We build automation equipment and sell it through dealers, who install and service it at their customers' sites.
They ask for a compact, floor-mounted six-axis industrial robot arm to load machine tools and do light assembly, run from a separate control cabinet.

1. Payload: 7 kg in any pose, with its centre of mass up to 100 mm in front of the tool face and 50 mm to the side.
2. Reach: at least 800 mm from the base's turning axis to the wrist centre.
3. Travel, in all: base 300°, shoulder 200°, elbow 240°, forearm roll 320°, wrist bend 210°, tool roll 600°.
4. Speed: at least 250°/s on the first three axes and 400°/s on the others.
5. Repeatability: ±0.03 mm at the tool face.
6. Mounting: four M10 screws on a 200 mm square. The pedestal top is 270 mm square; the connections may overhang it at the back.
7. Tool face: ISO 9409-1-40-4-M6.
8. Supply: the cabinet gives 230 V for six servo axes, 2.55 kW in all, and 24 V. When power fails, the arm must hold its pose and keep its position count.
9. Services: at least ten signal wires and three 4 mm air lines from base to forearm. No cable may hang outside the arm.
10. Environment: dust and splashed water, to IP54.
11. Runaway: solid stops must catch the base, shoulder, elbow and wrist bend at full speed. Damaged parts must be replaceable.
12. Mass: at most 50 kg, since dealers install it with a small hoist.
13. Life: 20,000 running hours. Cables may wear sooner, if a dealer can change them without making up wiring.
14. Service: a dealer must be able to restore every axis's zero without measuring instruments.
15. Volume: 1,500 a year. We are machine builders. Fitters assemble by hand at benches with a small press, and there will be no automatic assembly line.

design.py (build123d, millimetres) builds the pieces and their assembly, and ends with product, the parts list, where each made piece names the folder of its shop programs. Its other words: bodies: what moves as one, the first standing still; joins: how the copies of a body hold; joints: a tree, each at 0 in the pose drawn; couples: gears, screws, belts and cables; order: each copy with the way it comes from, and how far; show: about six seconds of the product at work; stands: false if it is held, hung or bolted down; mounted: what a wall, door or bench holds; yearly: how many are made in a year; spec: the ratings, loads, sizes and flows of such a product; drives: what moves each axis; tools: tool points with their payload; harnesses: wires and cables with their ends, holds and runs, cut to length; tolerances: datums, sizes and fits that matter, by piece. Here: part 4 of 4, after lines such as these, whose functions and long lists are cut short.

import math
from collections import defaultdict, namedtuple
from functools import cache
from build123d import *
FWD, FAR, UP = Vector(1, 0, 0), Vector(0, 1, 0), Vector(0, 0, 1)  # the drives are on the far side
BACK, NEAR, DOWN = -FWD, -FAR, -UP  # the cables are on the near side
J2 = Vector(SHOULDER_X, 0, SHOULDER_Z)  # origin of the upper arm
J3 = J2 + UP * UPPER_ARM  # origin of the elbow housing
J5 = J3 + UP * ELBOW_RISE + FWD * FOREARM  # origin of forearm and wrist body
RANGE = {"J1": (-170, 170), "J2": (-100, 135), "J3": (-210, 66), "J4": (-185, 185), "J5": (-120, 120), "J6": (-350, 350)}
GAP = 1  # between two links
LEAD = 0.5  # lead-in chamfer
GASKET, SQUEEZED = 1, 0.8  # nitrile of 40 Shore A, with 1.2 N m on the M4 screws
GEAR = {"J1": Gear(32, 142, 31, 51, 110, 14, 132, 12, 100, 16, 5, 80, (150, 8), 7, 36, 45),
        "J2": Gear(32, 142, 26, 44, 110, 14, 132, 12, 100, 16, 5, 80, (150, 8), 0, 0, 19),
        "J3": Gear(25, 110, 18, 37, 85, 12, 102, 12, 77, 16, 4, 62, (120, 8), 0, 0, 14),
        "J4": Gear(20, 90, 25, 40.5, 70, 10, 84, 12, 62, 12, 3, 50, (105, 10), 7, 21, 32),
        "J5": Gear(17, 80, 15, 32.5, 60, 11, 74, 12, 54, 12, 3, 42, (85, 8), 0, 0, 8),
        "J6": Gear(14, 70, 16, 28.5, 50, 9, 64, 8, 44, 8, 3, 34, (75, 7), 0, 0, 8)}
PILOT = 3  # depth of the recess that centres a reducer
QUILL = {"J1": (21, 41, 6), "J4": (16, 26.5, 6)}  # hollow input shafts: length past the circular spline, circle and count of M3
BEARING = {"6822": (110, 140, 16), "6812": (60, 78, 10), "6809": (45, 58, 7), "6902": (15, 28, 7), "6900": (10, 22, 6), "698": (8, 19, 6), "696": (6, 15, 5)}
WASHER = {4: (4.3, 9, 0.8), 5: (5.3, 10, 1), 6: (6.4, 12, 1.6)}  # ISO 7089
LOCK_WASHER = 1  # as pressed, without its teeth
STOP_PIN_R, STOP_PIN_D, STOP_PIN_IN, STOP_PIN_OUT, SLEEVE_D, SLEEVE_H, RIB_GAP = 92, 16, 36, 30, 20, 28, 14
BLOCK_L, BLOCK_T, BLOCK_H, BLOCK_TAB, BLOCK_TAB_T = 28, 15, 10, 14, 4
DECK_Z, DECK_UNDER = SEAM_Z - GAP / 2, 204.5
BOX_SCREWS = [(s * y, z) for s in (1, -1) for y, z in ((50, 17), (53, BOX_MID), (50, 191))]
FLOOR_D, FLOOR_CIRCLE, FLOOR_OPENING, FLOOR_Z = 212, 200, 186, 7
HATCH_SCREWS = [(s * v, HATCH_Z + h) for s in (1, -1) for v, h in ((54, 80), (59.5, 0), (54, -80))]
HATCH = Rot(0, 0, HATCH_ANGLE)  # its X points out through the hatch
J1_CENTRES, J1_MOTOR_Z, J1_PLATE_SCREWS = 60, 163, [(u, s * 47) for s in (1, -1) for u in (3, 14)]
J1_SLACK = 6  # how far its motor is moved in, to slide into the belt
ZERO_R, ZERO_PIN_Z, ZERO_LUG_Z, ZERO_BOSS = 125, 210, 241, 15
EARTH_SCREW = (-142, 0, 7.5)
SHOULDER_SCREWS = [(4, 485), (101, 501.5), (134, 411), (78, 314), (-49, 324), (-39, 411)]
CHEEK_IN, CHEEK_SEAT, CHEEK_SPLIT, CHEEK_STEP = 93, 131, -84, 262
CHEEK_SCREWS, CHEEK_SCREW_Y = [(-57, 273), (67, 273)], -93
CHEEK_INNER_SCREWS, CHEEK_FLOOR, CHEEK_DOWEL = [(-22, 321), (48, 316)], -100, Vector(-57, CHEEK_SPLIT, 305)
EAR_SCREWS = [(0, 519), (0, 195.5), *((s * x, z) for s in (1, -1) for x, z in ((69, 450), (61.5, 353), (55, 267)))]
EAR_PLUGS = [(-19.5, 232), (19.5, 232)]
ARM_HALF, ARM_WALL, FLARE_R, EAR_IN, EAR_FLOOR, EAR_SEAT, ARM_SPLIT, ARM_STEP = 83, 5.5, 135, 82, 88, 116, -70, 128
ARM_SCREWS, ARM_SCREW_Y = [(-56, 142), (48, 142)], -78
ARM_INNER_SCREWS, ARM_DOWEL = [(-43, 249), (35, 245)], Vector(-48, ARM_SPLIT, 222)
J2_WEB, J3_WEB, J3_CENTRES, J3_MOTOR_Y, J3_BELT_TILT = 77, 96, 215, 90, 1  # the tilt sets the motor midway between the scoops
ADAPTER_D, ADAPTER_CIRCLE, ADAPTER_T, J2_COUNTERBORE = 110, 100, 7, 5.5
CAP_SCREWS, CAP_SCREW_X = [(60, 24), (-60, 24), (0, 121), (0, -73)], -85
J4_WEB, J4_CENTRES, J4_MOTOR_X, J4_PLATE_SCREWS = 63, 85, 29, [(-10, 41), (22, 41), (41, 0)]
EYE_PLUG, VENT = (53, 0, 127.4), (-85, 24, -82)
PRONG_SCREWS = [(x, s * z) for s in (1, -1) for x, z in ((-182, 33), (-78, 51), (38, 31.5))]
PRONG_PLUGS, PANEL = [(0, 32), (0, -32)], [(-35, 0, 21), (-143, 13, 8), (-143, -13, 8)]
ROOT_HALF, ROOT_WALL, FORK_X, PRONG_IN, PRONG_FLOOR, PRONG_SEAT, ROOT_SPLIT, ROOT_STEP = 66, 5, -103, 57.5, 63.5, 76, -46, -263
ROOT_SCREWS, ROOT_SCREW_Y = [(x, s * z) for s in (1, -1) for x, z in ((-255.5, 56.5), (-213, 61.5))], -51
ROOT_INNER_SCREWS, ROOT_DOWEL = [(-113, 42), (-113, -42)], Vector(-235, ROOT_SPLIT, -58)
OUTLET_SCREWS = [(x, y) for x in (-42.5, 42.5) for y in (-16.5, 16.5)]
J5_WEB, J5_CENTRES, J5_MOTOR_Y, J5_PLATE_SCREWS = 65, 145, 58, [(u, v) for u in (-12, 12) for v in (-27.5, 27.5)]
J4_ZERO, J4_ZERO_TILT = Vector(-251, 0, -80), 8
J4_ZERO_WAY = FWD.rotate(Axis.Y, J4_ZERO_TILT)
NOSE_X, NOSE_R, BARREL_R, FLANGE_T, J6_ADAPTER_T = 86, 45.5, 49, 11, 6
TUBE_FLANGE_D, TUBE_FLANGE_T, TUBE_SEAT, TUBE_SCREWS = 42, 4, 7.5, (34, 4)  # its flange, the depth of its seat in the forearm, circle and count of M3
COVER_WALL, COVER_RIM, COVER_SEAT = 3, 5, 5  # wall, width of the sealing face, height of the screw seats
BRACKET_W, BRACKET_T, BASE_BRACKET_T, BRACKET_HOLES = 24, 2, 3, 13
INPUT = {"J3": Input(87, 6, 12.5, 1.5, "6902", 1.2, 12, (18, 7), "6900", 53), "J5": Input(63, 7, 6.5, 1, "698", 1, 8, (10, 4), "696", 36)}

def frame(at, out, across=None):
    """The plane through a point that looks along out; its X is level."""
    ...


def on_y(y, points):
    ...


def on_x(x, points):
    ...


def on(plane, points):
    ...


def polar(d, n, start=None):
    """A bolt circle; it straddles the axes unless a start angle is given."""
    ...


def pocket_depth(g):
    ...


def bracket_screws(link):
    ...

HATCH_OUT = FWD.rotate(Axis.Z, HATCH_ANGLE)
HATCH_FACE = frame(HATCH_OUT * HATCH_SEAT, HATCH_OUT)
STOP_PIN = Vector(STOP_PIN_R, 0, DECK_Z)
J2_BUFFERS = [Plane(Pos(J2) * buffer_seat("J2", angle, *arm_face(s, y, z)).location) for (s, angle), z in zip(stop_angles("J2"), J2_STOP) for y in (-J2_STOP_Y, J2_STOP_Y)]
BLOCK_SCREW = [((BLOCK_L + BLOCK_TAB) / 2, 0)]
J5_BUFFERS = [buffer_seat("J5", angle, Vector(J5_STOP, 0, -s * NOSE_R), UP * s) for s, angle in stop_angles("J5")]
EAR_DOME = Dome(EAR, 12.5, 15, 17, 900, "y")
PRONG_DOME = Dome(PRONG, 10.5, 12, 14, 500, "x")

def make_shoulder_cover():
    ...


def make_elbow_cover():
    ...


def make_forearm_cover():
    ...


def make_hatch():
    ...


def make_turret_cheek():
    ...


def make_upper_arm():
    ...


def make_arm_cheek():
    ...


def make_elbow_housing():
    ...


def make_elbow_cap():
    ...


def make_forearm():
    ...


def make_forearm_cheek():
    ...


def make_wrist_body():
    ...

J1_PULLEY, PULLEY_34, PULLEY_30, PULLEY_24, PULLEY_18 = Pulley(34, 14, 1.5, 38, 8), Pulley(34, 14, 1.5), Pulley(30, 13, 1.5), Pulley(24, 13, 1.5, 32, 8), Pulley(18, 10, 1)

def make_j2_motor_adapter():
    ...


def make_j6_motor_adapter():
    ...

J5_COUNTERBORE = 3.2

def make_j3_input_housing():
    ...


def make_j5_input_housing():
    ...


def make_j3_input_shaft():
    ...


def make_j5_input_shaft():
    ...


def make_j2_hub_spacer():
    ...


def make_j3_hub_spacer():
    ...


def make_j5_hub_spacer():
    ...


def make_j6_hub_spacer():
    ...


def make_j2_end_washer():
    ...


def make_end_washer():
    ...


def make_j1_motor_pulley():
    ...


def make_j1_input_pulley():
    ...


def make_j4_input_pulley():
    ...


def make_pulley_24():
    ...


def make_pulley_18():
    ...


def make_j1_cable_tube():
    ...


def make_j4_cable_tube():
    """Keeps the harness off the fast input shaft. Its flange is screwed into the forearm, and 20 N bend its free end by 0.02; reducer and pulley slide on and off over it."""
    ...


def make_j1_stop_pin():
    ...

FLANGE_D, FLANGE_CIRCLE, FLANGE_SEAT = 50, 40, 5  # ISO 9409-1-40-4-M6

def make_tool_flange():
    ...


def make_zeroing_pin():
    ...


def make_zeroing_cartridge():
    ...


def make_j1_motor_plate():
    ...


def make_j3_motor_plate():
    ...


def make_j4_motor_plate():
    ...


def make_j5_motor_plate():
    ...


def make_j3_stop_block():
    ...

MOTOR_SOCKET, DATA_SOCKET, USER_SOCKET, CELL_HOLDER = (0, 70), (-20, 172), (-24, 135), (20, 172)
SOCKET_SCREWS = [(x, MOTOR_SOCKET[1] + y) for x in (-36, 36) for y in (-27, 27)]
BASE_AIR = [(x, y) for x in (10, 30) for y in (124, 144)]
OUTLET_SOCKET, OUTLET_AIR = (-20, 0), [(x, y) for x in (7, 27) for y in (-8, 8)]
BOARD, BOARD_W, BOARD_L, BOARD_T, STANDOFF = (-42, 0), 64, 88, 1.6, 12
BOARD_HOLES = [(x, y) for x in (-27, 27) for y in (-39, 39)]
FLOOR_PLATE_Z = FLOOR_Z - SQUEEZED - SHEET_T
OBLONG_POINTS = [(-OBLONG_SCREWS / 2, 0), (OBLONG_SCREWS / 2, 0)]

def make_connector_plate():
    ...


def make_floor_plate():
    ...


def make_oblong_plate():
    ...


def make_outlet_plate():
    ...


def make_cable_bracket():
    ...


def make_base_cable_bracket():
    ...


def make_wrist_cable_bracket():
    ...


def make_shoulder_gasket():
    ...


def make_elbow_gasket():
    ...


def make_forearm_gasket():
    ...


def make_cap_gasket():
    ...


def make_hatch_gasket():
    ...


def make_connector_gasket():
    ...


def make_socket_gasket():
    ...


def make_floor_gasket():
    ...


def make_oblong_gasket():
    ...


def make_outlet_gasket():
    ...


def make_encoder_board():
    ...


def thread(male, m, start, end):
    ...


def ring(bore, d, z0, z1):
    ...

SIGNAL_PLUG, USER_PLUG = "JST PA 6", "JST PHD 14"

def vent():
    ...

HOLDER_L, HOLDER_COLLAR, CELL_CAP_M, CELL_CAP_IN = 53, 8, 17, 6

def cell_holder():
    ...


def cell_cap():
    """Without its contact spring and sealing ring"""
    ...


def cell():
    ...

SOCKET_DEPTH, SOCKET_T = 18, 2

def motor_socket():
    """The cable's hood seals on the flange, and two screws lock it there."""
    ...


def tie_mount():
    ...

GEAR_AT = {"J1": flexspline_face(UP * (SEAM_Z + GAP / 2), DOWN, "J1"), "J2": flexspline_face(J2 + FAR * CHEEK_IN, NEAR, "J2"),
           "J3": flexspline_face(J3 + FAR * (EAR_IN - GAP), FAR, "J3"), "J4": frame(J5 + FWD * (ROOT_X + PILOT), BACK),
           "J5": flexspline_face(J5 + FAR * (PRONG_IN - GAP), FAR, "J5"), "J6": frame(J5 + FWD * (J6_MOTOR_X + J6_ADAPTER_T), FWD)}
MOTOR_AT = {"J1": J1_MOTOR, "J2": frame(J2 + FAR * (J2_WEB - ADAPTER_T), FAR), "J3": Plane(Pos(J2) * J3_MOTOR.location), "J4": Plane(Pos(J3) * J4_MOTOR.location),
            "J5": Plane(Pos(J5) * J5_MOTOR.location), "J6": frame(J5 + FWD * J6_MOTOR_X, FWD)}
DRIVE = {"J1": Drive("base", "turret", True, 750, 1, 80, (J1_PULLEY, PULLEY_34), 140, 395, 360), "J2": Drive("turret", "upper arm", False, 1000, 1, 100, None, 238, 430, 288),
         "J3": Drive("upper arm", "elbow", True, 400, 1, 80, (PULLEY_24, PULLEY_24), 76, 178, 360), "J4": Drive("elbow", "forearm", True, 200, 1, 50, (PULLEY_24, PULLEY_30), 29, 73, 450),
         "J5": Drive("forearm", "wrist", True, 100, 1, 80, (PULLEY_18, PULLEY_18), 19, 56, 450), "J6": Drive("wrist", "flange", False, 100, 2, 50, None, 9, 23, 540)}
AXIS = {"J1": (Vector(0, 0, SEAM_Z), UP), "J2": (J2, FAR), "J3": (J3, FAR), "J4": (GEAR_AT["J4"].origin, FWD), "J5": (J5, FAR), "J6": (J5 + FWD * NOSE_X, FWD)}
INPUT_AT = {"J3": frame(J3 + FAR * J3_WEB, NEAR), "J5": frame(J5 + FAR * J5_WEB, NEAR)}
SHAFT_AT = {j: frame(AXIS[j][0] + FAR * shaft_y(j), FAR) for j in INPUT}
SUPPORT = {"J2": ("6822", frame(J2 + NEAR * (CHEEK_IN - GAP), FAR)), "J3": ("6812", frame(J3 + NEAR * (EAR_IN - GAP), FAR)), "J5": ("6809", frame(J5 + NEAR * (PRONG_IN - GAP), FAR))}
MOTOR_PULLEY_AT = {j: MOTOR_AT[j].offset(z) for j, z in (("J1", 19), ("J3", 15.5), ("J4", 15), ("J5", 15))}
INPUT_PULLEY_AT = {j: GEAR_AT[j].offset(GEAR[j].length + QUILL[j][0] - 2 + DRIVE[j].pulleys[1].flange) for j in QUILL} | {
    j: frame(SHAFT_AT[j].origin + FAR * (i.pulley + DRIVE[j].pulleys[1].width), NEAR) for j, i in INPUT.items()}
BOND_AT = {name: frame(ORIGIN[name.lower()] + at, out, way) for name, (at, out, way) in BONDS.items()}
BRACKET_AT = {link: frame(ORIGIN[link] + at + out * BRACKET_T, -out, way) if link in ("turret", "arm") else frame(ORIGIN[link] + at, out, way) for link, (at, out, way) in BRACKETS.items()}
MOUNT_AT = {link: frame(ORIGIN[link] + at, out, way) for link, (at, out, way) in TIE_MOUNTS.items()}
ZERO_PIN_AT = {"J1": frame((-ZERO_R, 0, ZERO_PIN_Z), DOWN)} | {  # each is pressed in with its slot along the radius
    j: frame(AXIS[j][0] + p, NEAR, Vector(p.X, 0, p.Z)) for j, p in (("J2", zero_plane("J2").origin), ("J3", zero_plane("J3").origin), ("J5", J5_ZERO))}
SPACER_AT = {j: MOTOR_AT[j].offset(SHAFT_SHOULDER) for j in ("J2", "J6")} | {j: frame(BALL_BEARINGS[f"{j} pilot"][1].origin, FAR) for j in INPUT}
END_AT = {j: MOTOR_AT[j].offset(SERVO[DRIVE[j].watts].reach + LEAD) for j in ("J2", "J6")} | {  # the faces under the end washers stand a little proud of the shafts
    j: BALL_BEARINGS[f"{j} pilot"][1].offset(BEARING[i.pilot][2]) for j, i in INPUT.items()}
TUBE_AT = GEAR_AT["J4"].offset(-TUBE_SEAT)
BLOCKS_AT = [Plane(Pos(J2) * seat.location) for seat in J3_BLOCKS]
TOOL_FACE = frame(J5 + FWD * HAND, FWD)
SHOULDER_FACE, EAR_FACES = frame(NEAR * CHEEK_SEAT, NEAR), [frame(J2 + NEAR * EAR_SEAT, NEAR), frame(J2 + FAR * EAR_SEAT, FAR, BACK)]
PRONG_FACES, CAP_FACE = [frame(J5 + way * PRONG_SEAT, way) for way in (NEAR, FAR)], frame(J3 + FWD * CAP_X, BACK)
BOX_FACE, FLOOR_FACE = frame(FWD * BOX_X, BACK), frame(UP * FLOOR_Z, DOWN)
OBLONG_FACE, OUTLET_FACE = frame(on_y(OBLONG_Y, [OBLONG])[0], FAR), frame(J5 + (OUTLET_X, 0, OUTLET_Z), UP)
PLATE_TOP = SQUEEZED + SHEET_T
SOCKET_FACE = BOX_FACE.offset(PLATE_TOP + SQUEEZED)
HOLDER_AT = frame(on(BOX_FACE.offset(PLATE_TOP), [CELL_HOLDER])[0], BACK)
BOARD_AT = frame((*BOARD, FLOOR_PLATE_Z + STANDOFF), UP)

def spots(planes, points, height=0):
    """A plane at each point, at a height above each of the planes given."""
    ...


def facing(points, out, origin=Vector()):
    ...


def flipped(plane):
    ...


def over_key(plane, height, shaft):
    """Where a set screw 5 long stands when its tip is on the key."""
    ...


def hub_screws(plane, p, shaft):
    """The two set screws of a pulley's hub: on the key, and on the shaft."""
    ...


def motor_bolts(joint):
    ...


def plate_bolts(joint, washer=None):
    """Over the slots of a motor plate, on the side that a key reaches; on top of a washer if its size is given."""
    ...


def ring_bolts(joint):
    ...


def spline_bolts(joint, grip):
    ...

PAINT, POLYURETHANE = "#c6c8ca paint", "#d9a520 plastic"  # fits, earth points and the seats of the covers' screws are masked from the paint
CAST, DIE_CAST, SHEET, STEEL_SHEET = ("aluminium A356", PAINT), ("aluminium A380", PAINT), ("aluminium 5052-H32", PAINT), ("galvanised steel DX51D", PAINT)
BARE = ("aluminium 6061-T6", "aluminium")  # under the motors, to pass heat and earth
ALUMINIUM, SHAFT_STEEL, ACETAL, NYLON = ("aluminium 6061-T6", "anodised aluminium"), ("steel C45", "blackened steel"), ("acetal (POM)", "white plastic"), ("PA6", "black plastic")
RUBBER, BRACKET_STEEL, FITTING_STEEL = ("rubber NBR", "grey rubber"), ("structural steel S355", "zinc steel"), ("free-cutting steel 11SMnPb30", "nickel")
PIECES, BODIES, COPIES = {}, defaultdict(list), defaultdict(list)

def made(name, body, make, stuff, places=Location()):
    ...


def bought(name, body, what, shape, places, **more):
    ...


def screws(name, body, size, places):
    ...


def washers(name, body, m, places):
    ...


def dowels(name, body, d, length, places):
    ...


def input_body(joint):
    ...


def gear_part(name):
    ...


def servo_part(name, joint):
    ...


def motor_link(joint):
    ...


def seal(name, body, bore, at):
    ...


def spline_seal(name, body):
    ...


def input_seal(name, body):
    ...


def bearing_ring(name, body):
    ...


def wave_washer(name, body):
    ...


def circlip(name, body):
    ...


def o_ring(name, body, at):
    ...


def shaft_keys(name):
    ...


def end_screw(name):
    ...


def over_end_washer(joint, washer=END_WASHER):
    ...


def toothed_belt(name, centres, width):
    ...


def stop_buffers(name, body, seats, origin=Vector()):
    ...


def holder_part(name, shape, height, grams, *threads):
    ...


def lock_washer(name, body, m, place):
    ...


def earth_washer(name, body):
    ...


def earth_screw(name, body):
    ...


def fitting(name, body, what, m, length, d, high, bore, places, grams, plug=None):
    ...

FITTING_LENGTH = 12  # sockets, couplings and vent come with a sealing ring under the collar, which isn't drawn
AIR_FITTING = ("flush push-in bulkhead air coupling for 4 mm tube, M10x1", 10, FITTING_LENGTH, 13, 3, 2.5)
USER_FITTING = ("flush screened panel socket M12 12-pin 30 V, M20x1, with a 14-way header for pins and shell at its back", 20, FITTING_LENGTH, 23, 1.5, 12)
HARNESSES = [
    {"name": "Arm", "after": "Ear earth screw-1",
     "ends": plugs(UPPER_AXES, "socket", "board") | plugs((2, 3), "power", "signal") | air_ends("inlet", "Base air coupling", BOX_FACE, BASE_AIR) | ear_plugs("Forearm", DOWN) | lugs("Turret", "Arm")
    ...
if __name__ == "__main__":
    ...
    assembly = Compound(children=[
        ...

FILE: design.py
        *made("Turret cheek", "turret", make_turret_cheek, CAST),  # Turret cheek
        *made("Upper arm", "upper arm", make_upper_arm, CAST, Pos(J2)),  # Upper arm
        *made("Arm cheek", "upper arm", make_arm_cheek, CAST, Pos(J2)),  # Arm cheek
        *made("Elbow housing", "elbow", make_elbow_housing, CAST, Pos(J3)),  # Elbow housing
        *made("Forearm", "forearm", make_forearm, CAST, Pos(J5)),  # Forearm
        *made("Forearm cheek", "forearm", make_forearm_cheek, CAST, Pos(J5)),  # Forearm cheek
        *made("Wrist body", "wrist", make_wrist_body, CAST, Pos(J5)),  # Wrist body
        *made("Tool flange", "flange", make_tool_flange, ("steel C45", "nickel"), TOOL_FACE.offset(-FLANGE_T)),  # Tool flange
        *dowels("Flange pin", "flange", 6, 10, spots(TOOL_FACE, [(0, -FLANGE_CIRCLE / 2)], -6)),  # Flange pin
        *dowels("Turret dowel", "turret", 6, 14, frame(CHEEK_DOWEL + FAR * 8, NEAR)),  # Turret dowel
        *screws("Turret cheek screw, thread lock", "turret", "ISO4762 M8x25", facing(on_y(CHEEK_SCREW_Y, CHEEK_SCREWS), NEAR)),  # Turret cheek screw, thread lock
        *screws("Turret inner screw, thread lock", "turret", "ISO4762 M8x30", facing(on_y(CHEEK_FLOOR - 1, CHEEK_INNER_SCREWS), NEAR)),  # Turret inner screw, thread lock
        *dowels("Arm dowel", "upper arm", 6, 14, frame(J2 + ARM_DOWEL + FAR * 8, NEAR)),  # Arm dowel
        *screws("Arm cheek screw, thread lock", "upper arm", "ISO4762 M8x20", facing(on_y(ARM_SCREW_Y, ARM_SCREWS), NEAR, J2)),  # Arm cheek screw, thread lock
        *screws("Arm inner screw, thread lock", "upper arm", "ISO4762 M8x35", facing(on_y(-EAR_FLOOR - 1, ARM_INNER_SCREWS), NEAR, J2)),  # Arm inner screw, thread lock
        *dowels("Forearm dowel", "forearm", 4, 8, frame(J5 + ROOT_DOWEL + FAR * 5, NEAR)),  # Forearm dowel
        *screws("Forearm cheek screw, thread lock", "forearm", "ISO4762 M5x16", facing(on_y(ROOT_SCREW_Y, ROOT_SCREWS), NEAR, J5)),  # Forearm cheek screw, thread lock
        *screws("Forearm inner screw, thread lock", "forearm", "ISO4762 M5x30", facing(on_y(-PRONG_FLOOR - 1, ROOT_INNER_SCREWS), NEAR, J5)),  # Forearm inner screw, thread lock

        *gear_part("J1 flexspline"),  # J1 flexspline
        *gear_part("J1 crossed roller outer ring"),  # J1 crossed roller outer ring
        *gear_part("J1 crossed roller inner ring"),  # J1 crossed roller inner ring
        *gear_part("J1 circular spline"),  # J1 circular spline
        *gear_part("J1 wave generator"),  # J1 wave generator
        *gear_part("J1 cap bearing"),  # J1 cap bearing
        *gear_part("J1 input bearing"),  # J1 input bearing
        *screws("J1 ring screw, thread lock", "turret", "ISO4762 M5x40", ring_bolts("J1")),  # J1 ring screw, thread lock
        *screws("J1 spline screw, thread lock", "base", "ISO4762 M5x20", spline_bolts("J1", DECK_Z - PILOT - DECK_UNDER)),  # J1 spline screw, thread lock
        *spline_seal("J1 seal", "turret"),  # J1 seal
        *made("J1 cable tube", "turret", make_j1_cable_tube, ACETAL, GEAR_AT["J1"]),  # J1 cable tube
        *made("J1 input pulley", "J1 input", make_j1_input_pulley, ALUMINIUM, INPUT_PULLEY_AT["J1"]),  # J1 input pulley
        *screws("J1 pulley screw, thread lock", "J1 input", "ISO4762 M3x20", spots(INPUT_PULLEY_AT["J1"], polar(*QUILL["J1"][1:]), PULLEY_34.width)),  # J1 pulley screw, thread lock
        *servo_part("750 W motor stator", "J1"),  # 750 W motor stator
        *servo_part("750 W motor rotor", "J1"),  # 750 W motor rotor
        *servo_part("750 W motor brake", "J1"),  # 750 W motor brake
        *servo_part("750 W motor encoder", "J1"),  # 750 W motor encoder
        *screws("J1 motor screw, thread lock", "base", "ISO4762 M5x16", motor_bolts("J1")),  # J1 motor screw, thread lock
        *made("J1 motor plate", "base", make_j1_motor_plate, BARE, MOTOR_AT["J1"]),  # J1 motor plate
        *washers("J1 plate washer", "base", 5, plate_bolts("J1")),  # J1 plate washer
        *screws("J1 plate screw, thread lock", "base", "ISO4762 M5x16", plate_bolts("J1", 5)),  # J1 plate screw, thread lock
        *made("J1 motor pulley", "J1 rotor", make_j1_motor_pulley, ALUMINIUM, MOTOR_PULLEY_AT["J1"]),  # J1 motor pulley
        *screws("J1 motor set screw, thread lock", "J1 rotor", "ISO4026 M4x5", hub_screws(MOTOR_PULLEY_AT["J1"], J1_PULLEY, 19)),  # J1 motor set screw, thread lock
        *toothed_belt("J1 belt", J1_CENTRES, 12),  # J1 belt
        *made("J1 stop pin", "base", make_j1_stop_pin, ("alloy steel 42CrMo4", "blackened steel"), Pos(STOP_PIN)),  # J1 stop pin
        *bought("J1 buffer", "base", f"polyurethane buffer sleeve {STOP_PIN_D}x{SLEEVE_D}x{SLEEVE_H}, 95 Shore A", ring(STOP_PIN_D - 0.2, SLEEVE_D, 0, SLEEVE_H), Pos(STOP_PIN), material="TPU", finish=POLYURETHANE),  # J1 buffer

        *gear_part("J2 flexspline"),  # J2 flexspline
        *gear_part("J2 crossed roller outer ring"),  # J2 crossed roller outer ring
        *gear_part("J2 crossed roller inner ring"),  # J2 crossed roller inner ring
        *gear_part("J2 circular spline"),  # J2 circular spline
        *gear_part("J2 wave generator"),  # J2 wave generator
        *screws("J2 ring screw, thread lock", "turret", "ISO4762 M5x35", ring_bolts("J2")),  # J2 ring screw, thread lock
        *screws("J2 spline screw, thread lock", "upper arm", "ISO4762 M5x16", spline_bolts("J2", CHEEK_IN - GAP - PILOT - J2_WEB - J2_COUNTERBORE)),  # J2 spline screw, thread lock
        *spline_seal("J2 seal", "turret"),  # J2 seal
        *servo_part("1000 W motor stator", "J2"),  # 1000 W motor stator
        *servo_part("1000 W motor rotor", "J2"),  # 1000 W motor rotor
        *servo_part("1000 W motor brake", "J2"),  # 1000 W motor brake
        *servo_part("1000 W motor encoder", "J2"),  # 1000 W motor encoder
        *screws("J2 motor screw, thread lock", "upper arm", "ISO4762 M5x16", motor_bolts("J2")),  # J2 motor screw, thread lock
        *made("J2 motor adapter", "upper arm", make_j2_motor_adapter, BARE, MOTOR_AT["J2"]),  # J2 motor adapter
        *screws("J2 adapter screw, thread lock", "upper arm", "ISO4762 M5x14", facing(on(MOTOR_AT["J2"], polar(ADAPTER_CIRCLE, 4, 0)), NEAR)),  # J2 adapter screw, thread lock
        *o_ring("J2 O-ring", "upper arm", MOTOR_AT["J2"]),  # J2 O-ring
        *made("J2 hub spacer", "J2 rotor", make_j2_hub_spacer, SHAFT_STEEL, SPACER_AT["J2"]),  # J2 hub spacer
        *made("J2 end washer", "J2 rotor", make_j2_end_washer, SHAFT_STEEL, END_AT["J2"]),  # J2 end washer
        *end_screw("J2 end screw, thread lock"),  # J2 end screw, thread lock
        *bearing_ring("J2 support bearing outer ring", "upper arm"),  # J2 support bearing outer ring
        *bearing_ring("J2 support bearing inner ring", "turret"),  # J2 support bearing inner ring
        *wave_washer("J2 wave washer", "upper arm"),  # J2 wave washer
        *stop_buffers("J2 buffer, thread lock", "turret", J2_BUFFERS),  # J2 buffer, thread lock

        *gear_part("J3 flexspline"),  # J3 flexspline
        *gear_part("J3 crossed roller outer ring"),  # J3 crossed roller outer ring
        *gear_part("J3 crossed roller inner ring"),  # J3 crossed roller inner ring
        *gear_part("J3 circular spline"),  # J3 circular spline
        *gear_part("J3 wave generator"),  # J3 wave generator
        *screws("J3 ring screw, thread lock", "elbow", "ISO4762 M4x25", ring_bolts("J3")),  # J3 ring screw, thread lock
        *screws("J3 spline screw, thread lock", "upper arm", "ISO4762 M4x25", spline_bolts("J3", J3_WEB - EAR_IN - PILOT + INPUT["J3"].flange)),  # J3 spline screw, thread lock
        *spline_seal("J3 seal", "elbow"),  # J3 seal
        *made("J3 input housing", "upper arm", make_j3_input_housing, ALUMINIUM, INPUT_AT["J3"]),  # J3 input housing
        *o_ring("J3 O-ring", "upper arm", INPUT_AT["J3"]),  # J3 O-ring
        *bearing_ring("J3 input bearing outer ring", "upper arm"),  # J3 input bearing outer ring
        *bearing_ring("J3 input bearing inner ring", "J3 input"),  # J3 input bearing inner ring
        *bearing_ring("J3 pilot bearing outer ring", "elbow"),  # J3 pilot bearing outer ring
        *bearing_ring("J3 pilot bearing inner ring", "J3 input"),  # J3 pilot bearing inner ring
        *input_seal("J3 input seal", "upper arm"),  # J3 input seal
        *circlip("J3 bore circlip", "upper arm"),  # J3 bore circlip
        *circlip("J3 shaft circlip", "J3 input"),  # J3 shaft circlip
        *made("J3 input shaft", "J3 input", make_j3_input_shaft, SHAFT_STEEL, SHAFT_AT["J3"]),  # J3 input shaft
        *shaft_keys("J3 key"),  # J3 key
        *made("J3 hub spacer", "J3 input", make_j3_hub_spacer, SHAFT_STEEL, SPACER_AT["J3"]),  # J3 hub spacer
        *made("End washer", "J3 input", make_end_washer, SHAFT_STEEL, END_AT["J3"]),  # End washer
        *end_screw("J3 end screw, thread lock"),  # J3 end screw, thread lock
        *made("Pulley 24", "J3 input", make_pulley_24, ALUMINIUM, INPUT_PULLEY_AT["J3"]),  # Pulley 24
        *screws("J3 pulley set screw, thread lock", "J3 input", "ISO4026 M4x5", hub_screws(INPUT_PULLEY_AT["J3"], PULLEY_24, 14)),  # J3 pulley set screw, thread lock
        *servo_part("400 W motor stator", "J3"),  # 400 W motor stator
        *servo_part("400 W motor rotor", "J3"),  # 400 W motor rotor
        *servo_part("400 W motor brake", "J3"),  # 400 W motor brake
        *servo_part("400 W motor encoder", "J3"),  # 400 W motor encoder
        *screws("J3 motor screw, thread lock", "upper arm", "ISO4762 M4x12", motor_bolts("J3")),  # J3 motor screw, thread lock
        *made("J3 motor plate", "upper arm", make_j3_motor_plate, BARE, MOTOR_AT["J3"]),  # J3 motor plate
        *washers("J3 plate washer", "upper arm", 4, plate_bolts("J3")),  # J3 plate washer
        *screws("J3 plate screw, thread lock", "upper arm", "ISO4762 M4x12", plate_bolts("J3", 4)),  # J3 plate screw, thread lock
        *made("Pulley 24", "J3 rotor", make_pulley_24, ALUMINIUM, MOTOR_PULLEY_AT["J3"]),  # Pulley 24
        *screws("J3 motor set screw, thread lock", "J3 rotor", "ISO4026 M4x5", hub_screws(MOTOR_PULLEY_AT["J3"], PULLEY_24, 14)),  # J3 motor set screw, thread lock
        *toothed_belt("J3 belt", J3_CENTRES, 10),  # J3 belt
        *bearing_ring("J3 support bearing outer ring", "elbow"),  # J3 support bearing outer ring
        *bearing_ring("J3 support bearing inner ring", "upper arm"),  # J3 support bearing inner ring
        *wave_washer("J3 wave washer", "elbow"),  # J3 wave washer
        *made("J3 stop block", "upper arm", make_j3_stop_block, NYLON, BLOCKS_AT),  # J3 stop block
        *washers("J3 stop washer", "upper arm", 4, spots(BLOCKS_AT, BLOCK_SCREW, BLOCK_TAB_T)),  # J3 stop washer
        *screws("J3 stop screw, thread lock", "upper arm", "ISO7380 M4x12", spots(BLOCKS_AT, BLOCK_SCREW, BLOCK_TAB_T + WASHER[4][2])),  # J3 stop screw, thread lock

        *gear_part("J4 flexspline"),  # J4 flexspline
        *gear_part("J4 crossed roller outer ring"),  # J4 crossed roller outer ring
        *gear_part("J4 crossed roller inner ring"),  # J4 crossed roller inner ring
        *gear_part("J4 circular spline"),  # J4 circular spline
        *gear_part("J4 wave generator"),  # J4 wave generator
        *gear_part("J4 cap bearing"),  # J4 cap bearing
        *gear_part("J4 input bearing"),  # J4 input bearing
        *screws("J4 ring screw, thread lock", "forearm", "ISO4762 M3x30", ring_bolts("J4")),  # J4 ring screw, thread lock
        *screws("J4 spline screw, thread lock", "elbow", "ISO4762 M3x16", spline_bolts("J4", GEAR_AT["J4"].origin.X - GEAR["J4"].length - J3.X - J4_WEB)),  # J4 spline screw, thread lock
        *seal("J4 seal", "elbow", GEAR["J4"].d, flipped(GEAR_AT["J4"].offset(PILOT + GAP + LEAD))),  # J4 seal
        *made("J4 cable tube", "forearm", make_j4_cable_tube, ALUMINIUM, TUBE_AT),  # J4 cable tube
        *screws("J4 tube screw, thread lock", "forearm", "ISO4762 M3x10", spots(TUBE_AT, polar(*TUBE_SCREWS), TUBE_FLANGE_T)),  # J4 tube screw, thread lock
        *made("J4 input pulley", "J4 input", make_j4_input_pulley, ALUMINIUM, INPUT_PULLEY_AT["J4"]),  # J4 input pulley
        *screws("J4 pulley screw, thread lock", "J4 input", "ISO4762 M3x20", spots(INPUT_PULLEY_AT["J4"], polar(*QUILL["J4"][1:]), PULLEY_30.width)),  # J4 pulley screw, thread lock
        *servo_part("200 W motor stator", "J4"),  # 200 W motor stator
        *servo_part("200 W motor rotor", "J4"),  # 200 W motor rotor
        *servo_part("200 W motor brake", "J4"),  # 200 W motor brake
        *servo_part("200 W motor encoder", "J4"),  # 200 W motor encoder
        *screws("J4 motor screw, thread lock", "elbow", "ISO4762 M4x12", motor_bolts("J4")),  # J4 motor screw, thread lock
        *made("J4 motor plate", "elbow", make_j4_motor_plate, BARE, MOTOR_AT["J4"]),  # J4 motor plate
        *washers("J4 plate washer", "elbow", 4, plate_bolts("J4")),  # J4 plate washer
        *screws("J4 plate screw, thread lock", "elbow", "ISO4762 M4x12", plate_bolts("J4", 4)),  # J4 plate screw, thread lock
        *made("Pulley 24", "J4 rotor", make_pulley_24, ALUMINIUM, MOTOR_PULLEY_AT["J4"]),  # Pulley 24
        *screws("J4 motor set screw, thread lock", "J4 rotor", "ISO4026 M4x5", hub_screws(MOTOR_PULLEY_AT["J4"], PULLEY_24, 14)),  # J4 motor set screw, thread lock
        *toothed_belt("J4 belt", J4_CENTRES, 10),  # J4 belt

        *gear_part("J5 flexspline"),  # J5 flexspline
        *gear_part("J5 crossed roller outer ring"),  # J5 crossed roller outer ring
        *gear_part("J5 crossed roller inner ring"),  # J5 crossed roller inner ring
        *gear_part("J5 circular spline"),  # J5 circular spline
        *gear_part("J5 wave generator"),  # J5 wave generator
        *screws("J5 ring screw, thread lock", "wrist", "ISO4762 M3x20", ring_bolts("J5")),  # J5 ring screw, thread lock
        *screws("J5 spline screw, thread lock", "forearm", "ISO4762 M3x16", spline_bolts("J5", J5_WEB - PRONG_IN - PILOT + INPUT["J5"].flange - J5_COUNTERBORE)),  # J5 spline screw, thread lock
        *spline_seal("J5 seal", "wrist"),  # J5 seal
        *made("J5 input housing", "forearm", make_j5_input_housing, ALUMINIUM, INPUT_AT["J5"]),  # J5 input housing
        *o_ring("J5 O-ring", "forearm", INPUT_AT["J5"]),  # J5 O-ring
        *bearing_ring("J5 input bearing outer ring", "forearm"),  # J5 input bearing outer ring
        *bearing_ring("J5 input bearing inner ring", "J5 input"),  # J5 input bearing inner ring
        *bearing_ring("J5 pilot bearing outer ring", "wrist"),  # J5 pilot bearing outer ring
        *bearing_ring("J5 pilot bearing inner ring", "J5 input"),  # J5 pilot bearing inner ring
        *input_seal("J5 input seal", "forearm"),  # J5 input seal
        *circlip("J5 bore circlip", "forearm"),  # J5 bore circlip
        *circlip("J5 shaft circlip", "J5 input"),  # J5 shaft circlip
        *made("J5 input shaft", "J5 input", make_j5_input_shaft, SHAFT_STEEL, SHAFT_AT["J5"]),  # J5 input shaft
        *shaft_keys("J5 key"),  # J5 key
        *made("J5 hub spacer", "J5 input", make_j5_hub_spacer, SHAFT_STEEL, SPACER_AT["J5"]),  # J5 hub spacer
        *made("End washer", "J5 input", make_end_washer, SHAFT_STEEL, flipped(over_end_washer("J5"))),  # End washer
        *end_screw("J5 end screw, thread lock"),  # J5 end screw, thread lock
        *made("Pulley 18", "J5 input", make_pulley_18, ALUMINIUM, INPUT_PULLEY_AT["J5"]),  # Pulley 18
        *screws("J5 pulley set screw, thread lock", "J5 input", "ISO4026 M3x5", over_key(INPUT_PULLEY_AT["J5"], PULLEY_18.width / 2, 8)),  # J5 pulley set screw, thread lock
        *servo_part("100 W motor stator", "J5"),  # 100 W motor stator
        *servo_part("100 W motor rotor", "J5"),  # 100 W motor rotor
        *servo_part("100 W motor brake", "J5"),  # 100 W motor brake
        *servo_part("100 W motor encoder", "J5"),  # 100 W motor encoder
        *screws("J5 motor screw, thread lock", "forearm", "ISO4762 M3x10", motor_bolts("J5")),  # J5 motor screw, thread lock
        *made("J5 motor plate", "forearm", make_j5_motor_plate, BARE, MOTOR_AT["J5"]),  # J5 motor plate
        *washers("J5 plate washer", "forearm", 4, plate_bolts("J5")),  # J5 plate washer
        *screws("J5 plate screw, thread lock", "forearm", "ISO4762 M4x12", plate_bolts("J5", 4)),  # J5 plate screw, thread lock
        *made("Pulley 18", "J5 rotor", make_pulley_18, ALUMINIUM, MOTOR_PULLEY_AT["J5"]),  # Pulley 18
        *screws("J5 motor set screw, thread lock", "J5 rotor", "ISO4026 M3x5", over_key(MOTOR_PULLEY_AT["J5"], PULLEY_18.width / 2, 8)),  # J5 motor set screw, thread lock
        *toothed_belt("J5 belt", J5_CENTRES, 9),  # J5 belt
        *bearing_ring("J5 support bearing outer ring", "wrist"),  # J5 support bearing outer ring
        *bearing_ring("J5 support bearing inner ring", "forearm"),  # J5 support bearing inner ring
        *wave_washer("J5 wave washer", "wrist"),  # J5 wave washer
        *stop_buffers("J5 buffer, thread lock", "forearm", J5_BUFFERS, J5),  # J5 buffer, thread lock

        *gear_part("J6 flexspline"),  # J6 flexspline
        *gear_part("J6 crossed roller outer ring"),  # J6 crossed roller outer ring
        *gear_part("J6 crossed roller inner ring"),  # J6 crossed roller inner ring
        *gear_part("J6 circular spline"),  # J6 circular spline
        *gear_part("J6 wave generator"),  # J6 wave generator
        *screws("J6 ring screw, thread lock", "wrist", "ISO4762 M3x30", ring_bolts("J6")),  # J6 ring screw, thread lock
        *screws("J6 spline screw, thread lock", "flange", "ISO4762 M3x10", spline_bolts("J6", FLANGE_SEAT)),  # J6 spline screw, thread lock
        *seal("J6 seal", "wrist", GEAR["J6"].spline_d, frame(J5 + FWD * (NOSE_X - LEAD), FWD)),  # J6 seal
        *servo_part("100 W motor stator", "J6"),  # 100 W motor stator
        *servo_part("100 W motor rotor", "J6"),  # 100 W motor rotor
        *servo_part("100 W motor brake", "J6"),  # 100 W motor brake
        *servo_part("100 W motor encoder", "J6"),  # 100 W motor encoder
        *screws("J6 motor screw, thread lock", "wrist", "ISO4762 M3x10", motor_bolts("J6")),  # J6 motor screw, thread lock
        *made("J6 motor adapter", "wrist", make_j6_motor_adapter, BARE, MOTOR_AT["J6"]),  # J6 motor adapter
        *made("J6 hub spacer", "J6 rotor", make_j6_hub_spacer, SHAFT_STEEL, SPACER_AT["J6"]),  # J6 hub spacer
        *made("End washer", "J6 rotor", make_end_washer, SHAFT_STEEL, END_AT["J6"]),  # End washer
        *end_screw("J6 end screw, thread lock"),  # J6 end screw, thread lock

        *made("Zeroing pin", "base", make_zeroing_pin, FITTING_STEEL, ZERO_PIN_AT["J1"]),  # Zeroing pin
        *made("Zeroing pin", "upper arm", make_zeroing_pin, FITTING_STEEL, ZERO_PIN_AT["J2"]),  # Zeroing pin
        *made("Zeroing pin", "elbow", make_zeroing_pin, FITTING_STEEL, ZERO_PIN_AT["J3"]),  # Zeroing pin
        *made("Zeroing pin", "wrist", make_zeroing_pin, FITTING_STEEL, ZERO_PIN_AT["J5"]),  # Zeroing pin
        *made("Zeroing cartridge", "turret", make_zeroing_cartridge, FITTING_STEEL, frame((-ZERO_R, 0, ZERO_LUG_Z), DOWN)),  # Zeroing cartridge
        *made("Zeroing cartridge", "forearm", make_zeroing_cartridge, FITTING_STEEL, frame(J5 + J4_ZERO, -J4_ZERO_WAY)),  # Zeroing cartridge
        *lock_washer("Earth lock washer", "base", 5, frame(EARTH_SCREW, DOWN)),  # Earth lock washer
        *screws("Earth screw", "base", "ISO4762 M5x8", frame(EARTH_SCREW, DOWN).offset(LOCK_WASHER)),  # Earth screw
        *earth_washer("Base earth lock washer", "base"),  # Base earth lock washer
        *earth_screw("Base earth screw", "base"),  # Base earth screw
        *earth_washer("Turret earth lock washer", "turret"),  # Turret earth lock washer
        *earth_screw("Turret earth screw", "turret"),  # Turret earth screw
        *earth_washer("Arm earth lock washer", "upper arm"),  # Arm earth lock washer
        *earth_screw("Arm earth screw", "upper arm"),  # Arm earth screw
        *earth_washer("Ear earth lock washer", "upper arm"),  # Ear earth lock washer
        *earth_screw("Ear earth screw", "upper arm"),  # Ear earth screw
        *earth_washer("Elbow earth lock washer", "elbow"),  # Elbow earth lock washer
        *earth_screw("Elbow earth screw", "elbow"),  # Elbow earth screw
        *earth_washer("Forearm earth lock washer", "forearm"),  # Forearm earth lock washer
        *earth_screw("Forearm earth screw", "forearm"),  # Forearm earth screw
        *earth_washer("Prong earth lock washer", "forearm"),  # Prong earth lock washer
        *earth_screw("Prong earth screw", "forearm"),  # Prong earth screw
        *earth_washer("Wrist earth lock washer", "wrist"),  # Wrist earth lock washer
        *earth_screw("Wrist earth screw", "wrist"),  # Wrist earth screw
        *bought("Eye plug washer", "elbow", "NYLON M6", ring(*WASHER[6][:2], 0, WASHER[6][2]), frame(J3 + EYE_PLUG, UP)),  # Eye plug washer
        *screws("Eye thread plug", "elbow", "ISO7380 M6x10", frame(J3 + EYE_PLUG, UP).offset(WASHER[6][2])),  # Eye thread plug
        *bought("Vent", "elbow", "pressure equalising vent M5", vent(), frame(J3 + VENT, DOWN), material="brass C360", finish="nickel", grams=5, threads=[thread(True, 5, (0, 0, 0), (0, 0, -5))]),  # Vent

        *made("Base cable bracket", "base", make_base_cable_bracket, BRACKET_STEEL, BRACKET_AT["base"]),  # Base cable bracket

        *screws("Base bracket screw", "base", "ISO4762 M4x10", facing(bracket_screws("base"), DOWN, DOWN * BASE_BRACKET_T)),  # Base bracket screw
        *made("Cable bracket", "turret", make_cable_bracket, BRACKET_STEEL, BRACKET_AT["turret"]),  # Cable bracket
        *screws("Turret bracket screw", "turret", "ISO7380 M4x8", facing(bracket_screws("turret"), NEAR, NEAR * BRACKET_T)),  # Turret bracket screw
        *made("Cable bracket", "upper arm", make_cable_bracket, BRACKET_STEEL, BRACKET_AT["arm"]),  # Cable bracket
        *screws("Arm bracket screw", "upper arm", "ISO7380 M4x8", facing(bracket_screws("arm"), NEAR, J2 + NEAR * BRACKET_T)),  # Arm bracket screw
        *made("Cable bracket", "elbow", make_cable_bracket, BRACKET_STEEL, BRACKET_AT["elbow"]),  # Cable bracket
        *screws("Elbow bracket screw", "elbow", "ISO7380 M4x8", facing(bracket_screws("elbow"), BACK, J3 + BACK * BRACKET_T)),  # Elbow bracket screw
        *made("Cable bracket", "forearm", make_cable_bracket, BRACKET_STEEL, BRACKET_AT["forearm"]),  # Cable bracket
        *screws("Forearm bracket screw", "forearm", "ISO7380 M4x8", facing(bracket_screws("forearm"), NEAR, J5 + NEAR * BRACKET_T)),  # Forearm bracket screw
        *bought("Tie mount", "upper arm", "screw-on cable tie mount", tie_mount(), MOUNT_AT["arm"], material="PA6", finish="white plastic"),  # Tie mount
        *screws("Arm mount screw", "upper arm", "ISO7380 M4x8", MOUNT_AT["arm"].offset(2)),  # Arm mount screw
        *bought("Tie mount", "forearm", "screw-on cable tie mount", tie_mount(), MOUNT_AT["forearm"], material="PA6", finish="white plastic"),  # Tie mount
        *screws("Forearm mount screw", "forearm", "ISO7380 M4x8", MOUNT_AT["forearm"].offset(2)),  # Forearm mount screw
        *bought("Tie mount", "elbow", "screw-on cable tie mount", tie_mount(), MOUNT_AT["elbow"], material="PA6", finish="white plastic"),  # Tie mount
        *screws("Elbow mount screw", "elbow", "ISO7380 M4x8", MOUNT_AT["elbow"].offset(2)),  # Elbow mount screw
        *made("Wrist cable bracket", "wrist", make_wrist_cable_bracket, BRACKET_STEEL, BRACKET_AT["wrist"]),  # Wrist cable bracket
        *screws("Wrist bracket screw", "wrist", "ISO7380 M4x8", facing(bracket_screws("wrist"), NEAR, J5 + NEAR * BRACKET_T)),  # Wrist bracket screw

        *made("Hatch", "base", make_hatch, DIE_CAST, HATCH),  # Hatch
        *made("Hatch gasket", "base", make_hatch_gasket, RUBBER, HATCH_FACE),  # Hatch gasket
        *screws("Hatch screw", "base", "ISO4762 M4x12", spots(HATCH_FACE, HATCH_SCREWS, SQUEEZED + COVER_SEAT)),  # Hatch screw
        *made("Floor plate", "base", make_floor_plate, SHEET, Pos(0, 0, FLOOR_PLATE_Z)),  # Floor plate
        *made("Floor gasket", "base", make_floor_gasket, RUBBER, FLOOR_FACE),  # Floor gasket
        *screws("Floor screw", "base", "ISO7380 M4x10", spots(FLOOR_FACE, polar(FLOOR_CIRCLE, 8), PLATE_TOP)),  # Floor screw
        *bought("Standoff", "base", f"STANDOFF M3x{STANDOFF}", ring(3, 4.2, 0, STANDOFF), spots(BOARD_AT, BOARD_HOLES, -STANDOFF)),  # Standoff
        *made("Encoder board", "base", make_encoder_board, ("FR4", "green plastic"), BOARD_AT),  # Encoder board
        *screws("Board screw, thread lock", "base", "ISO7380 M3x6", spots(BOARD_AT, BOARD_HOLES, BOARD_T)),  # Board screw, thread lock
        *made("Connector plate", "base", make_connector_plate, STEEL_SHEET, BOX_FACE.offset(SQUEEZED)),  # Connector plate
        *made("Connector gasket", "base", make_connector_gasket, RUBBER, BOX_FACE),  # Connector gasket
        *screws("Connector screw", "base", "ISO4762 M4x10", spots(BOX_FACE, BOX_SCREWS, PLATE_TOP)),  # Connector screw
        *made("Socket gasket", "base", make_socket_gasket, RUBBER, BOX_FACE.offset(PLATE_TOP)),  # Socket gasket
        *bought("Motor socket", "base", "flush modular panel socket with screw locking (two M5), six keyed 6-pin modules, 400 V 16 A, earthed frame", motor_socket(), SOCKET_FACE, finish="dark grey paint", grams=140),  # Motor socket
        *screws("Socket screw, thread lock", "base", "ISO7380 M3x6", spots(SOCKET_FACE, SOCKET_SCREWS, SOCKET_T)),  # Socket screw, thread lock
        *fitting("Data socket", "base", "screened panel socket M17 17-pin, M20x1", 20, FITTING_LENGTH, 23, 18, 17, spots(BOX_FACE, [DATA_SOCKET], PLATE_TOP), 35),  # Data socket
        *fitting("User socket", "base", *USER_FITTING, spots(BOX_FACE, [USER_SOCKET], PLATE_TOP), 15, USER_PLUG),  # User socket
        *holder_part("Cell holder", cell_holder(), 0, 12, (True, 20, 0, FITTING_LENGTH), (False, CELL_CAP_M, HOLDER_COLLAR, CELL_CAP_IN + 1.5)),  # Cell holder
        *holder_part("Cell holder cap", cell_cap(), HOLDER_COLLAR, 6, (True, CELL_CAP_M, 0, CELL_CAP_IN)),  # Cell holder cap
        *bought("Backup cell", "base", "lithium primary cell ER14505 3.6 V, size AA", cell(), flipped(HOLDER_AT.offset(HOLDER_COLLAR - CELL_CAP_IN)), finish="#6a3d9a plastic", grams=18),  # Backup cell
        *fitting("Base air coupling", "base", *AIR_FITTING, spots(BOX_FACE, BASE_AIR, PLATE_TOP), 8),  # Base air coupling
        *made("Shoulder cover", "turret", make_shoulder_cover, DIE_CAST, SHOULDER_FACE.offset(SQUEEZED)),  # Shoulder cover
        *made("Shoulder gasket", "turret", make_shoulder_gasket, RUBBER, SHOULDER_FACE),  # Shoulder gasket
        *screws("Shoulder screw", "turret", "ISO4762 M4x12", spots(SHOULDER_FACE, SHOULDER_SCREWS, SQUEEZED + COVER_SEAT)),  # Shoulder screw
        *made("Oblong plate", "turret", make_oblong_plate, SHEET, OBLONG_FACE.offset(SQUEEZED)),  # Oblong plate
        *made("Oblong gasket", "turret", make_oblong_gasket, RUBBER, OBLONG_FACE),  # Oblong gasket
        *screws("Oblong screw", "turret", "ISO7380 M3x10", spots(OBLONG_FACE, OBLONG_POINTS, PLATE_TOP)),  # Oblong screw
        *made("Elbow cover", "upper arm", make_elbow_cover, DIE_CAST, [face.offset(SQUEEZED) for face in EAR_FACES]),  # Elbow cover
        *made("Elbow gasket", "upper arm", make_elbow_gasket, RUBBER, EAR_FACES),  # Elbow gasket
        *screws("Elbow screw", "upper arm", "ISO4762 M4x12", spots(EAR_FACES, EAR_SCREWS, SQUEEZED + COVER_SEAT)),  # Elbow screw
        *screws("Elbow blanking screw, thread lock", "upper arm", "ISO7380 M5x6", spots(EAR_FACES, EAR_PLUGS, SQUEEZED + EAR_DOME.high - 3)),  # Elbow blanking screw, thread lock
        *made("Elbow cap", "elbow", make_elbow_cap, DIE_CAST, Pos(J3)),  # Elbow cap
        *made("Cap gasket", "elbow", make_cap_gasket, RUBBER, CAP_FACE),  # Cap gasket
        *screws("Cap screw", "elbow", "ISO4762 M4x16", facing(on_x(CAP_SCREW_X, CAP_SCREWS), BACK, J3)),  # Cap screw
        *made("Forearm cover", "forearm", make_forearm_cover, DIE_CAST, [face.offset(SQUEEZED) for face in PRONG_FACES]),  # Forearm cover
        *made("Forearm gasket", "forearm", make_forearm_gasket, RUBBER, PRONG_FACES),  # Forearm gasket
        *screws("Forearm screw", "forearm", "ISO4762 M4x12", spots(PRONG_FACES, PRONG_SCREWS, SQUEEZED + COVER_SEAT)),  # Forearm screw
        *screws("Forearm blanking screw, thread lock", "forearm", "ISO7380 M4x6", spots(PRONG_FACES, PRONG_PLUGS, SQUEEZED + PRONG_DOME.high - 3)),  # Forearm blanking screw, thread lock
        *made("Outlet plate", "forearm", make_outlet_plate, STEEL_SHEET, OUTLET_FACE.offset(SQUEEZED)),  # Outlet plate
        *made("Outlet gasket", "forearm", make_outlet_gasket, RUBBER, OUTLET_FACE),  # Outlet gasket
        *screws("Outlet screw", "forearm", "ISO4762 M4x10", spots(OUTLET_FACE, OUTLET_SCREWS, PLATE_TOP)),  # Outlet screw
        *fitting("User socket", "forearm", *USER_FITTING, spots(OUTLET_FACE, [OUTLET_SOCKET], PLATE_TOP), 15, USER_PLUG),  # User socket
        *fitting("Outlet air coupling", "forearm", *AIR_FITTING, spots(OUTLET_FACE, OUTLET_AIR, PLATE_TOP), 8),  # Outlet air coupling
    ])


# ================================================================ order of assembly
def fit(way, *items, travel=60):
    """One step for each item: a copy, all copies of a piece, a list of copies, or a group."""
    return [{"put": item if isinstance(item, list) else COPIES.get(item, [item]), "from": way, "travel": travel} for item in items]


def group(name, first, *steps):
    return [{"group": name, "steps": [{"put": first if isinstance(first, list) else [first]}, *(step for run in steps for step in run)]}]


def gear_unit(joint):
    """A reducer as it is fitted; the wave generator of a plain one follows, always from the flexspline's open, toothed end."""
    parts = ["flexspline", "crossed roller outer ring", "crossed roller inner ring", "circular spline"] + ["wave generator", "cap bearing", "input bearing"] * bool(GEAR[joint].hollow)
    return [f"{joint} {part}-1" for part in parts]


def motor(joint):
    return [f"{DRIVE[joint].watts} W motor {part}-{DRIVE[joint].copy}" for part in ("stator", "rotor", "brake", "encoder")]


def bearing(name):
    return [f"{name} bearing {part} ring-1" for part in ("outer", "inner")]


PULLEYS = {"J1": ("J1 motor pulley-1", "J1 input pulley-1"), "J3": ("Pulley 24-2", "Pulley 24-1"), "J4": ("Pulley 24-3", "J4 input pulley-1"), "J5": ("Pulley 18-2", "Pulley 18-1")}


def set_screws(name, at):
    """The first comes along the key's side, the second square to it."""
    return [step for copy, way in zip(COPIES[name], (at.x_dir, at.y_dir)) for step in fit(way, copy)]


END_WASHERS = {"J2": "J2 end washer-1", "J3": "End washer-1", "J5": "End washer-2", "J6": "End washer-3"}


def end_fixing(joint):
    return END_WASHERS[joint], f"{joint} end screw"


def motor_group(joint):
    at, belted = MOTOR_AT[joint], joint in PULLEYS
    on_shaft = PULLEYS[joint][:1] if belted else ["J6 hub spacer"] if joint == "J6" else ["J2 O-ring", "J2 hub spacer", "J2 wave generator", *end_fixing("J2")]
    return group(f"{joint} motor", motor(joint), fit(at.z_dir, f"{joint} motor {'plate' if belted else 'adapter'}"), fit(-at.z_dir, f"{joint} motor screw", travel=150),
                 fit(at.z_dir, *on_shaft), set_screws(f"{joint} motor set screw", at) if belted else [])


def belt_on(joint, centres):
    """The belt is hooked behind the flange of the input pulley and swung onto the motor's, whose plate is then slid back and tightened."""
    at = INPUT_PULLEY_AT[joint].offset(DRIVE[joint].pulleys[1].width / 2).origin
    along = MOTOR_AT[joint].x_dir
    return [{"put": [f"{joint} belt-1"], "turn": {"at": at, "axis": FAR.cross(along), "angle": round(math.degrees(13 / centres))}, "path": [along * 3, FAR * 60]}]


def earthed(*names):
    return [step for name in names for step in fit(BOND_AT[name].z_dir, f"{name} earth lock washer", f"{name} earth screw", travel=90)]


def buffers_on(joint, seats):
    return [step for copy, seat in zip(COPIES[f"{joint} buffer"], seats) for step in fit(seat.z_dir, copy)]


def cheek_on(name, joint, *stops):
    """The support bearing is bonded on the cheek's journal, and slides into the next link against its wave washer; the screws are tightened where it has centred the cheek."""
    return [*group(f"{name} cheek", f"{name} cheek-1", fit(FAR, bearing(f"{joint} support"), *stops)), *fit(NEAR, f"{joint} wave washer", f"@{name} cheek", f"{name} cheek screw", f"{name} inner screw")]


def belt_drive(joint, centres):
    """Input stage and motor of J3 or J5, from the far side."""
    return [*group(f"{joint} input stage", f"{joint} input housing-1",
                   fit(NEAR, bearing(f"{joint} input"), f"{joint} bore circlip", f"{joint} input seal", f"{joint} O-ring", f"{joint} input shaft", travel=90),
                   fit(FAR, f"{joint} shaft circlip"), fit(FWD, f"{joint} key"), fit(NEAR, f"{joint} wave generator", f"{joint} hub spacer", bearing(f"{joint} pilot"), *end_fixing(joint)),
                   fit(FAR, PULLEYS[joint][1]), set_screws(f"{joint} pulley set screw", INPUT_PULLEY_AT[joint])),
            *fit(FAR, f"@{joint} input stage", f"{joint} spline screw", travel=90), *motor_group(joint), *fit(FAR, f"@{joint} motor", f"{joint} plate washer", f"{joint} plate screw", travel=160),
            *belt_on(joint, centres)]


def lid(name, cover, out):
    return fit(out, f"{name} gasket", cover, f"{name} screw")


def side_covers(name):
    steps = []
    for k, way in enumerate((NEAR, FAR)):
        halves = [COPIES[f"{name} {part}"] for part in ("gasket", "cover", "screw", "blanking screw")]
        steps += fit(way, *(copies[k * len(copies) // 2:(k + 1) * len(copies) // 2] for copies in halves))
    return steps


# The faces of cheeks, reducers and the J2 and J6 motors get a film of liquid sealant, and the reducers their grease; neither is a piece
# Thread lock also seals the threads that go right through a wall.
# The belts of J1 and J4 are hung on their input pulleys first; the motor's pulley, which has no flange at its free end, then slides into the loop.
# The tool flange takes its pin on the press's anvil, before it is screwed on: no pressing force goes through the J6 bearing.
ORDER = [
    {"put": ["Base-1"]}, *fit(UP, "J1 stop pin", "J1 buffer", "Zeroing pin-1"), *fit(DOWN, "Earth lock washer", "Earth screw"), *earthed("Base"),
    *group("turret", "Turret-1", fit(UP, "Zeroing cartridge-1"), fit(DOWN, "J1 cable tube", gear_unit("J1"), "J1 ring screw", "J1 seal", "J1 input pulley", "J1 pulley screw", travel=110),
           buffers_on("J2", J2_BUFFERS), fit(NEAR, "Turret dowel", gear_unit("J2"), "J2 ring screw", "J2 seal")),
    *fit(UP, "@turret"), *fit(DOWN, "J1 spline screw", "J1 belt", travel=230),
    *motor_group("J1"), {"put": ["@J1 motor"], "path": [DOWN, -HATCH_OUT * J1_SLACK, DOWN * 19.5, -HATCH_OUT * 21, DOWN * 190]}, *fit(DOWN, "J1 plate washer", "J1 plate screw", "Base cable bracket", "Base bracket screw", travel=190),
    *group("upper arm", "Upper arm-1", fit(FAR, "Zeroing pin-2"), fit(NEAR, "Arm dowel", "Cable bracket-2", "Arm bracket screw")),
    {"put": ["@upper arm"], "path": [NEAR * 10, UP * 200]}, *fit(NEAR, "J2 spline screw", travel=200),
    *motor_group("J2"), *fit(NEAR, "@J2 motor", "J2 adapter screw", travel=210),
    *cheek_on("Turret", "J2"), *fit(NEAR, "Cable bracket-1", "Turret bracket screw"), *earthed("Turret"),
    *group("elbow", "Elbow housing-1", fit(FAR, gear_unit("J3"), "J3 ring screw", "J3 seal", "Zeroing pin-3"), fit(FWD, "J4 seal"), fit(UP, "Eye plug washer", "Eye thread plug")),
    {"put": ["@elbow"], "path": [NEAR * 12, UP * 200]}, *belt_drive("J3", J3_CENTRES),
    *cheek_on("Arm", "J3", "J3 stop block", "J3 stop washer", "J3 stop screw"), *fit(NEAR, "Tie mount-1", "Arm mount screw"), *earthed("Arm", "Ear"),
    *group("forearm", "Forearm-1", fit(J4_ZERO_WAY, "Zeroing cartridge-2"), buffers_on("J5", J5_BUFFERS), fit(NEAR, "Forearm dowel", "Cable bracket-4", "Forearm bracket screw", travel=90), earthed("Forearm"),
           fit(BACK, "J4 cable tube", "J4 tube screw", gear_unit("J4"), "J4 ring screw", "J4 input pulley", "J4 pulley screw", travel=100)),
    *fit(FWD, "@forearm", travel=100), *fit(BACK, "J4 spline screw", "J4 belt", travel=170),
    *motor_group("J4"), *fit(BACK, "@J4 motor", "J4 plate washer", "J4 plate screw", travel=150), *fit(BACK, "Cable bracket-3", "Elbow bracket screw", "Tie mount-3", "Elbow mount screw", travel=80), *earthed("Elbow"),
    *motor_group("J6"), *group("pinned flange", "Tool flange-1", fit(FWD, "Flange pin")),
    *group("wrist", "Wrist body-1", fit(FAR, "Zeroing pin-4", gear_unit("J5"), "J5 ring screw", "J5 seal"),
           fit(FWD, "@J6 motor", gear_unit("J6"), "J6 ring screw", "J6 wave generator", *end_fixing("J6"), "J6 seal", "@pinned flange", "J6 spline screw", travel=130),
           fit(NEAR, "Wrist cable bracket", "Wrist bracket screw"), earthed("Wrist")),
    {"put": ["@wrist"], "path": [NEAR * 6, FWD * 130]}, *belt_drive("J5", J5_CENTRES),
    *cheek_on("Forearm", "J5"), *fit(NEAR, "Tie mount-2", "Forearm mount screw"), *earthed("Prong"),
    *group("outlet", "Outlet plate-1", fit(UP, "User socket-2", "Outlet air coupling")), *lid("Outlet", "@outlet", UP),
    *group("floor", "Floor plate-1", fit(DOWN, "Standoff"), fit(UP, "Encoder board", "Board screw")), *lid("Floor", "@floor", DOWN),
    *group("connectors", "Connector plate-1", fit(BACK, "Socket gasket", "Motor socket", "Socket screw", "Data socket", "User socket-1", "Base air coupling", "Cell holder")),
    *lid("Connector", "@connectors", BACK), *fit(BACK, "Backup cell", "Cell holder cap", travel=80),
    *lid("Hatch", "Hatch", HATCH_OUT), *lid("Shoulder", "Shoulder cover", NEAR), *lid("Oblong", "Oblong plate", FAR), *side_covers("Elbow"),
    *lid("Cap", "Elbow cap", BACK), *fit(DOWN, "Vent"), *side_covers("Forearm")]

# Dowels (m6 in H7, with retaining compound), seals (0.3 over their bore) and standoffs (clinched) are drawn at their holes' size and listed as pressed
JOINS = [[copy, holder, "press"] for name, holder in (
    ("Flange pin", "Tool flange-1"), ("Turret dowel", "Turret-1"), ("Arm dowel", "Upper arm-1"), ("Forearm dowel", "Forearm-1"), ("J1 stop pin", "Base-1"), ("J1 buffer", "J1 stop pin-1"),
    ("Zeroing pin-1", "Base-1"), ("Zeroing pin-2", "Upper arm-1"), ("Zeroing pin-3", "Elbow housing-1"), ("Zeroing pin-4", "Wrist body-1"),
    ("Zeroing cartridge-1", "Turret-1"), ("Zeroing cartridge-2", "Forearm-1"), ("Standoff", "Floor plate-1"),
    ("J1 seal", "Turret-1"), ("J2 seal", "Turret-1"), ("J3 seal", "Elbow housing-1"), ("J4 seal", "Elbow housing-1"), ("J5 seal", "Wrist body-1"), ("J6 seal", "Wrist body-1"),
    *((f"{j} input seal", f"{j} input housing-1") for j in INPUT)) for copy in COPIES.get(name, [name])]
JOINS += [[f"{j} {side} circlip-1", f"{j} input {holder}-1", "snap"] for j in INPUT for side, holder in (("bore", "housing"), ("shaft", "shaft"))]
# Retaining compound holds the thin bearing rings, which a press fit would distort
JOINS += [[f"{j} support bearing inner ring-1", f"{link} cheek-1", "glue"] for j, link in zip(SUPPORT, ("Turret", "Arm", "Forearm"))]


def in_line(face, pilot, *seats, within=0.02):
    """A link's bearing seats (y, diameter) run true to the face (y) and the pilot (diameter) of its reducer."""
    return {"general": "ISO 2768-mK", "datums": [(pilot / 2 - 1, face, 0), (pilot / 2, face + 1.5, 0)], "features": [{"at": (d / 2, y, 0), "size": "H7", "position": within} for y, d in seats]}


TOLERANCES = {
    "Upper arm": in_line(CHEEK_IN - GAP - PILOT, GEAR["J2"].spline_d, (5 - CHEEK_IN, BEARING["6822"][1]), within=0.04),
    "Elbow housing": in_line(EAR_IN - GAP - pocket_depth(GEAR["J3"]), GEAR["J3"].d, (5 - EAR_IN, BEARING["6812"][1]), (INPUT["J3"].boss - 3, BEARING["6900"][1])),
    "Wrist body": in_line(PRONG_IN - GAP - pocket_depth(GEAR["J5"]), GEAR["J5"].d, (5 - PRONG_IN, BEARING["6809"][1]), (INPUT["J5"].boss - 3, BEARING["696"][1]))}


def hinges(joint):
    d, (at, axis) = DRIVE[joint], AXIS[joint]
    hinge = lambda name, on_body, moves, point: {"name": name, "type": "hinge", "on": on_body, "moves": moves, "at": point, "axis": axis}
    return [hinge(joint, d.before, d.after, at) | {"range": RANGE[joint]}, hinge(f"{joint} rotor", motor_link(joint), f"{joint} rotor", MOTOR_AT[joint].origin),
            *[hinge(f"{joint} input", motor_link(joint), f"{joint} input", INPUT_PULLEY_AT.get(joint, GEAR_AT[joint]).origin)] * bool(d.pulleys)]


def couples(joint):
    d = DRIVE[joint]
    gearing = {"follows": input_body(joint), "drive": joint, "ratio": d.ratio + 1 if joint == "J6" else -d.ratio if d.flex_moves else d.ratio, "unit": True,
               "between": [f"{joint} wave generator-1", f"{joint} {'flexspline' if d.flex_moves else 'circular spline'}-1"]}
    return [gearing] + ([{"follows": f"{joint} rotor", "drive": f"{joint} input", "between": PULLEYS[joint], "belt": f"{joint} belt-1"}] if d.pulleys else [])


product = {
    "name": "Six-axis industrial robot arm",
    "yearly": 1500,
    "pieces": PIECES,
    "bodies": BODIES,
    "joins": JOINS,
    "joints": [hinge for joint in DRIVE for hinge in hinges(joint)],
    "couples": [couple for joint in DRIVE for couple in couples(joint)],
    "drives": [{"joint": joint, "by": motor(joint)[:2], "rated": d.rated, "peak": d.peak, "speed": d.speed, "brake": True} for joint, d in DRIVE.items()],
    "tools": [{"on": "Tool flange-1", "at": TOOL_FACE.origin, "payload_kg": 7}],
    "harnesses": HARNESSES,
    "order": ORDER,
    "tolerances": TOLERANCES,
    "show": [
        {"move": {"J1": -85, "J2": 25, "J3": -10, "J5": 75}, "seconds": 1}, {"move": {"J2": 48, "J3": 8, "J5": 34}, "seconds": 0.7},
        {"move": {"J2": 10, "J3": -25, "J5": 105}, "seconds": 0.7}, {"move": {"J1": 20, "J2": -20, "J3": -15, "J4": 120, "J5": 50, "J6": 180}, "seconds": 1.1},
        {"move": {"J1": 90, "J2": 25, "J3": -10, "J4": 0, "J5": 75, "J6": -180}, "seconds": 1.1}, {"move": {"J2": 48, "J3": 8, "J5": 34}, "seconds": 0.7},
        {"move": {joint: 0 for joint in DRIVE}, "seconds": 1.1}],
    "stands": False,
    "mounted": ["Base-1"],
    "spec": {"grams": 50000, "volts": 230, "watts": 2550, "mates": [["Tool flange-1", "PCD 40"], ["Base-1", "holes 200"]]},
}
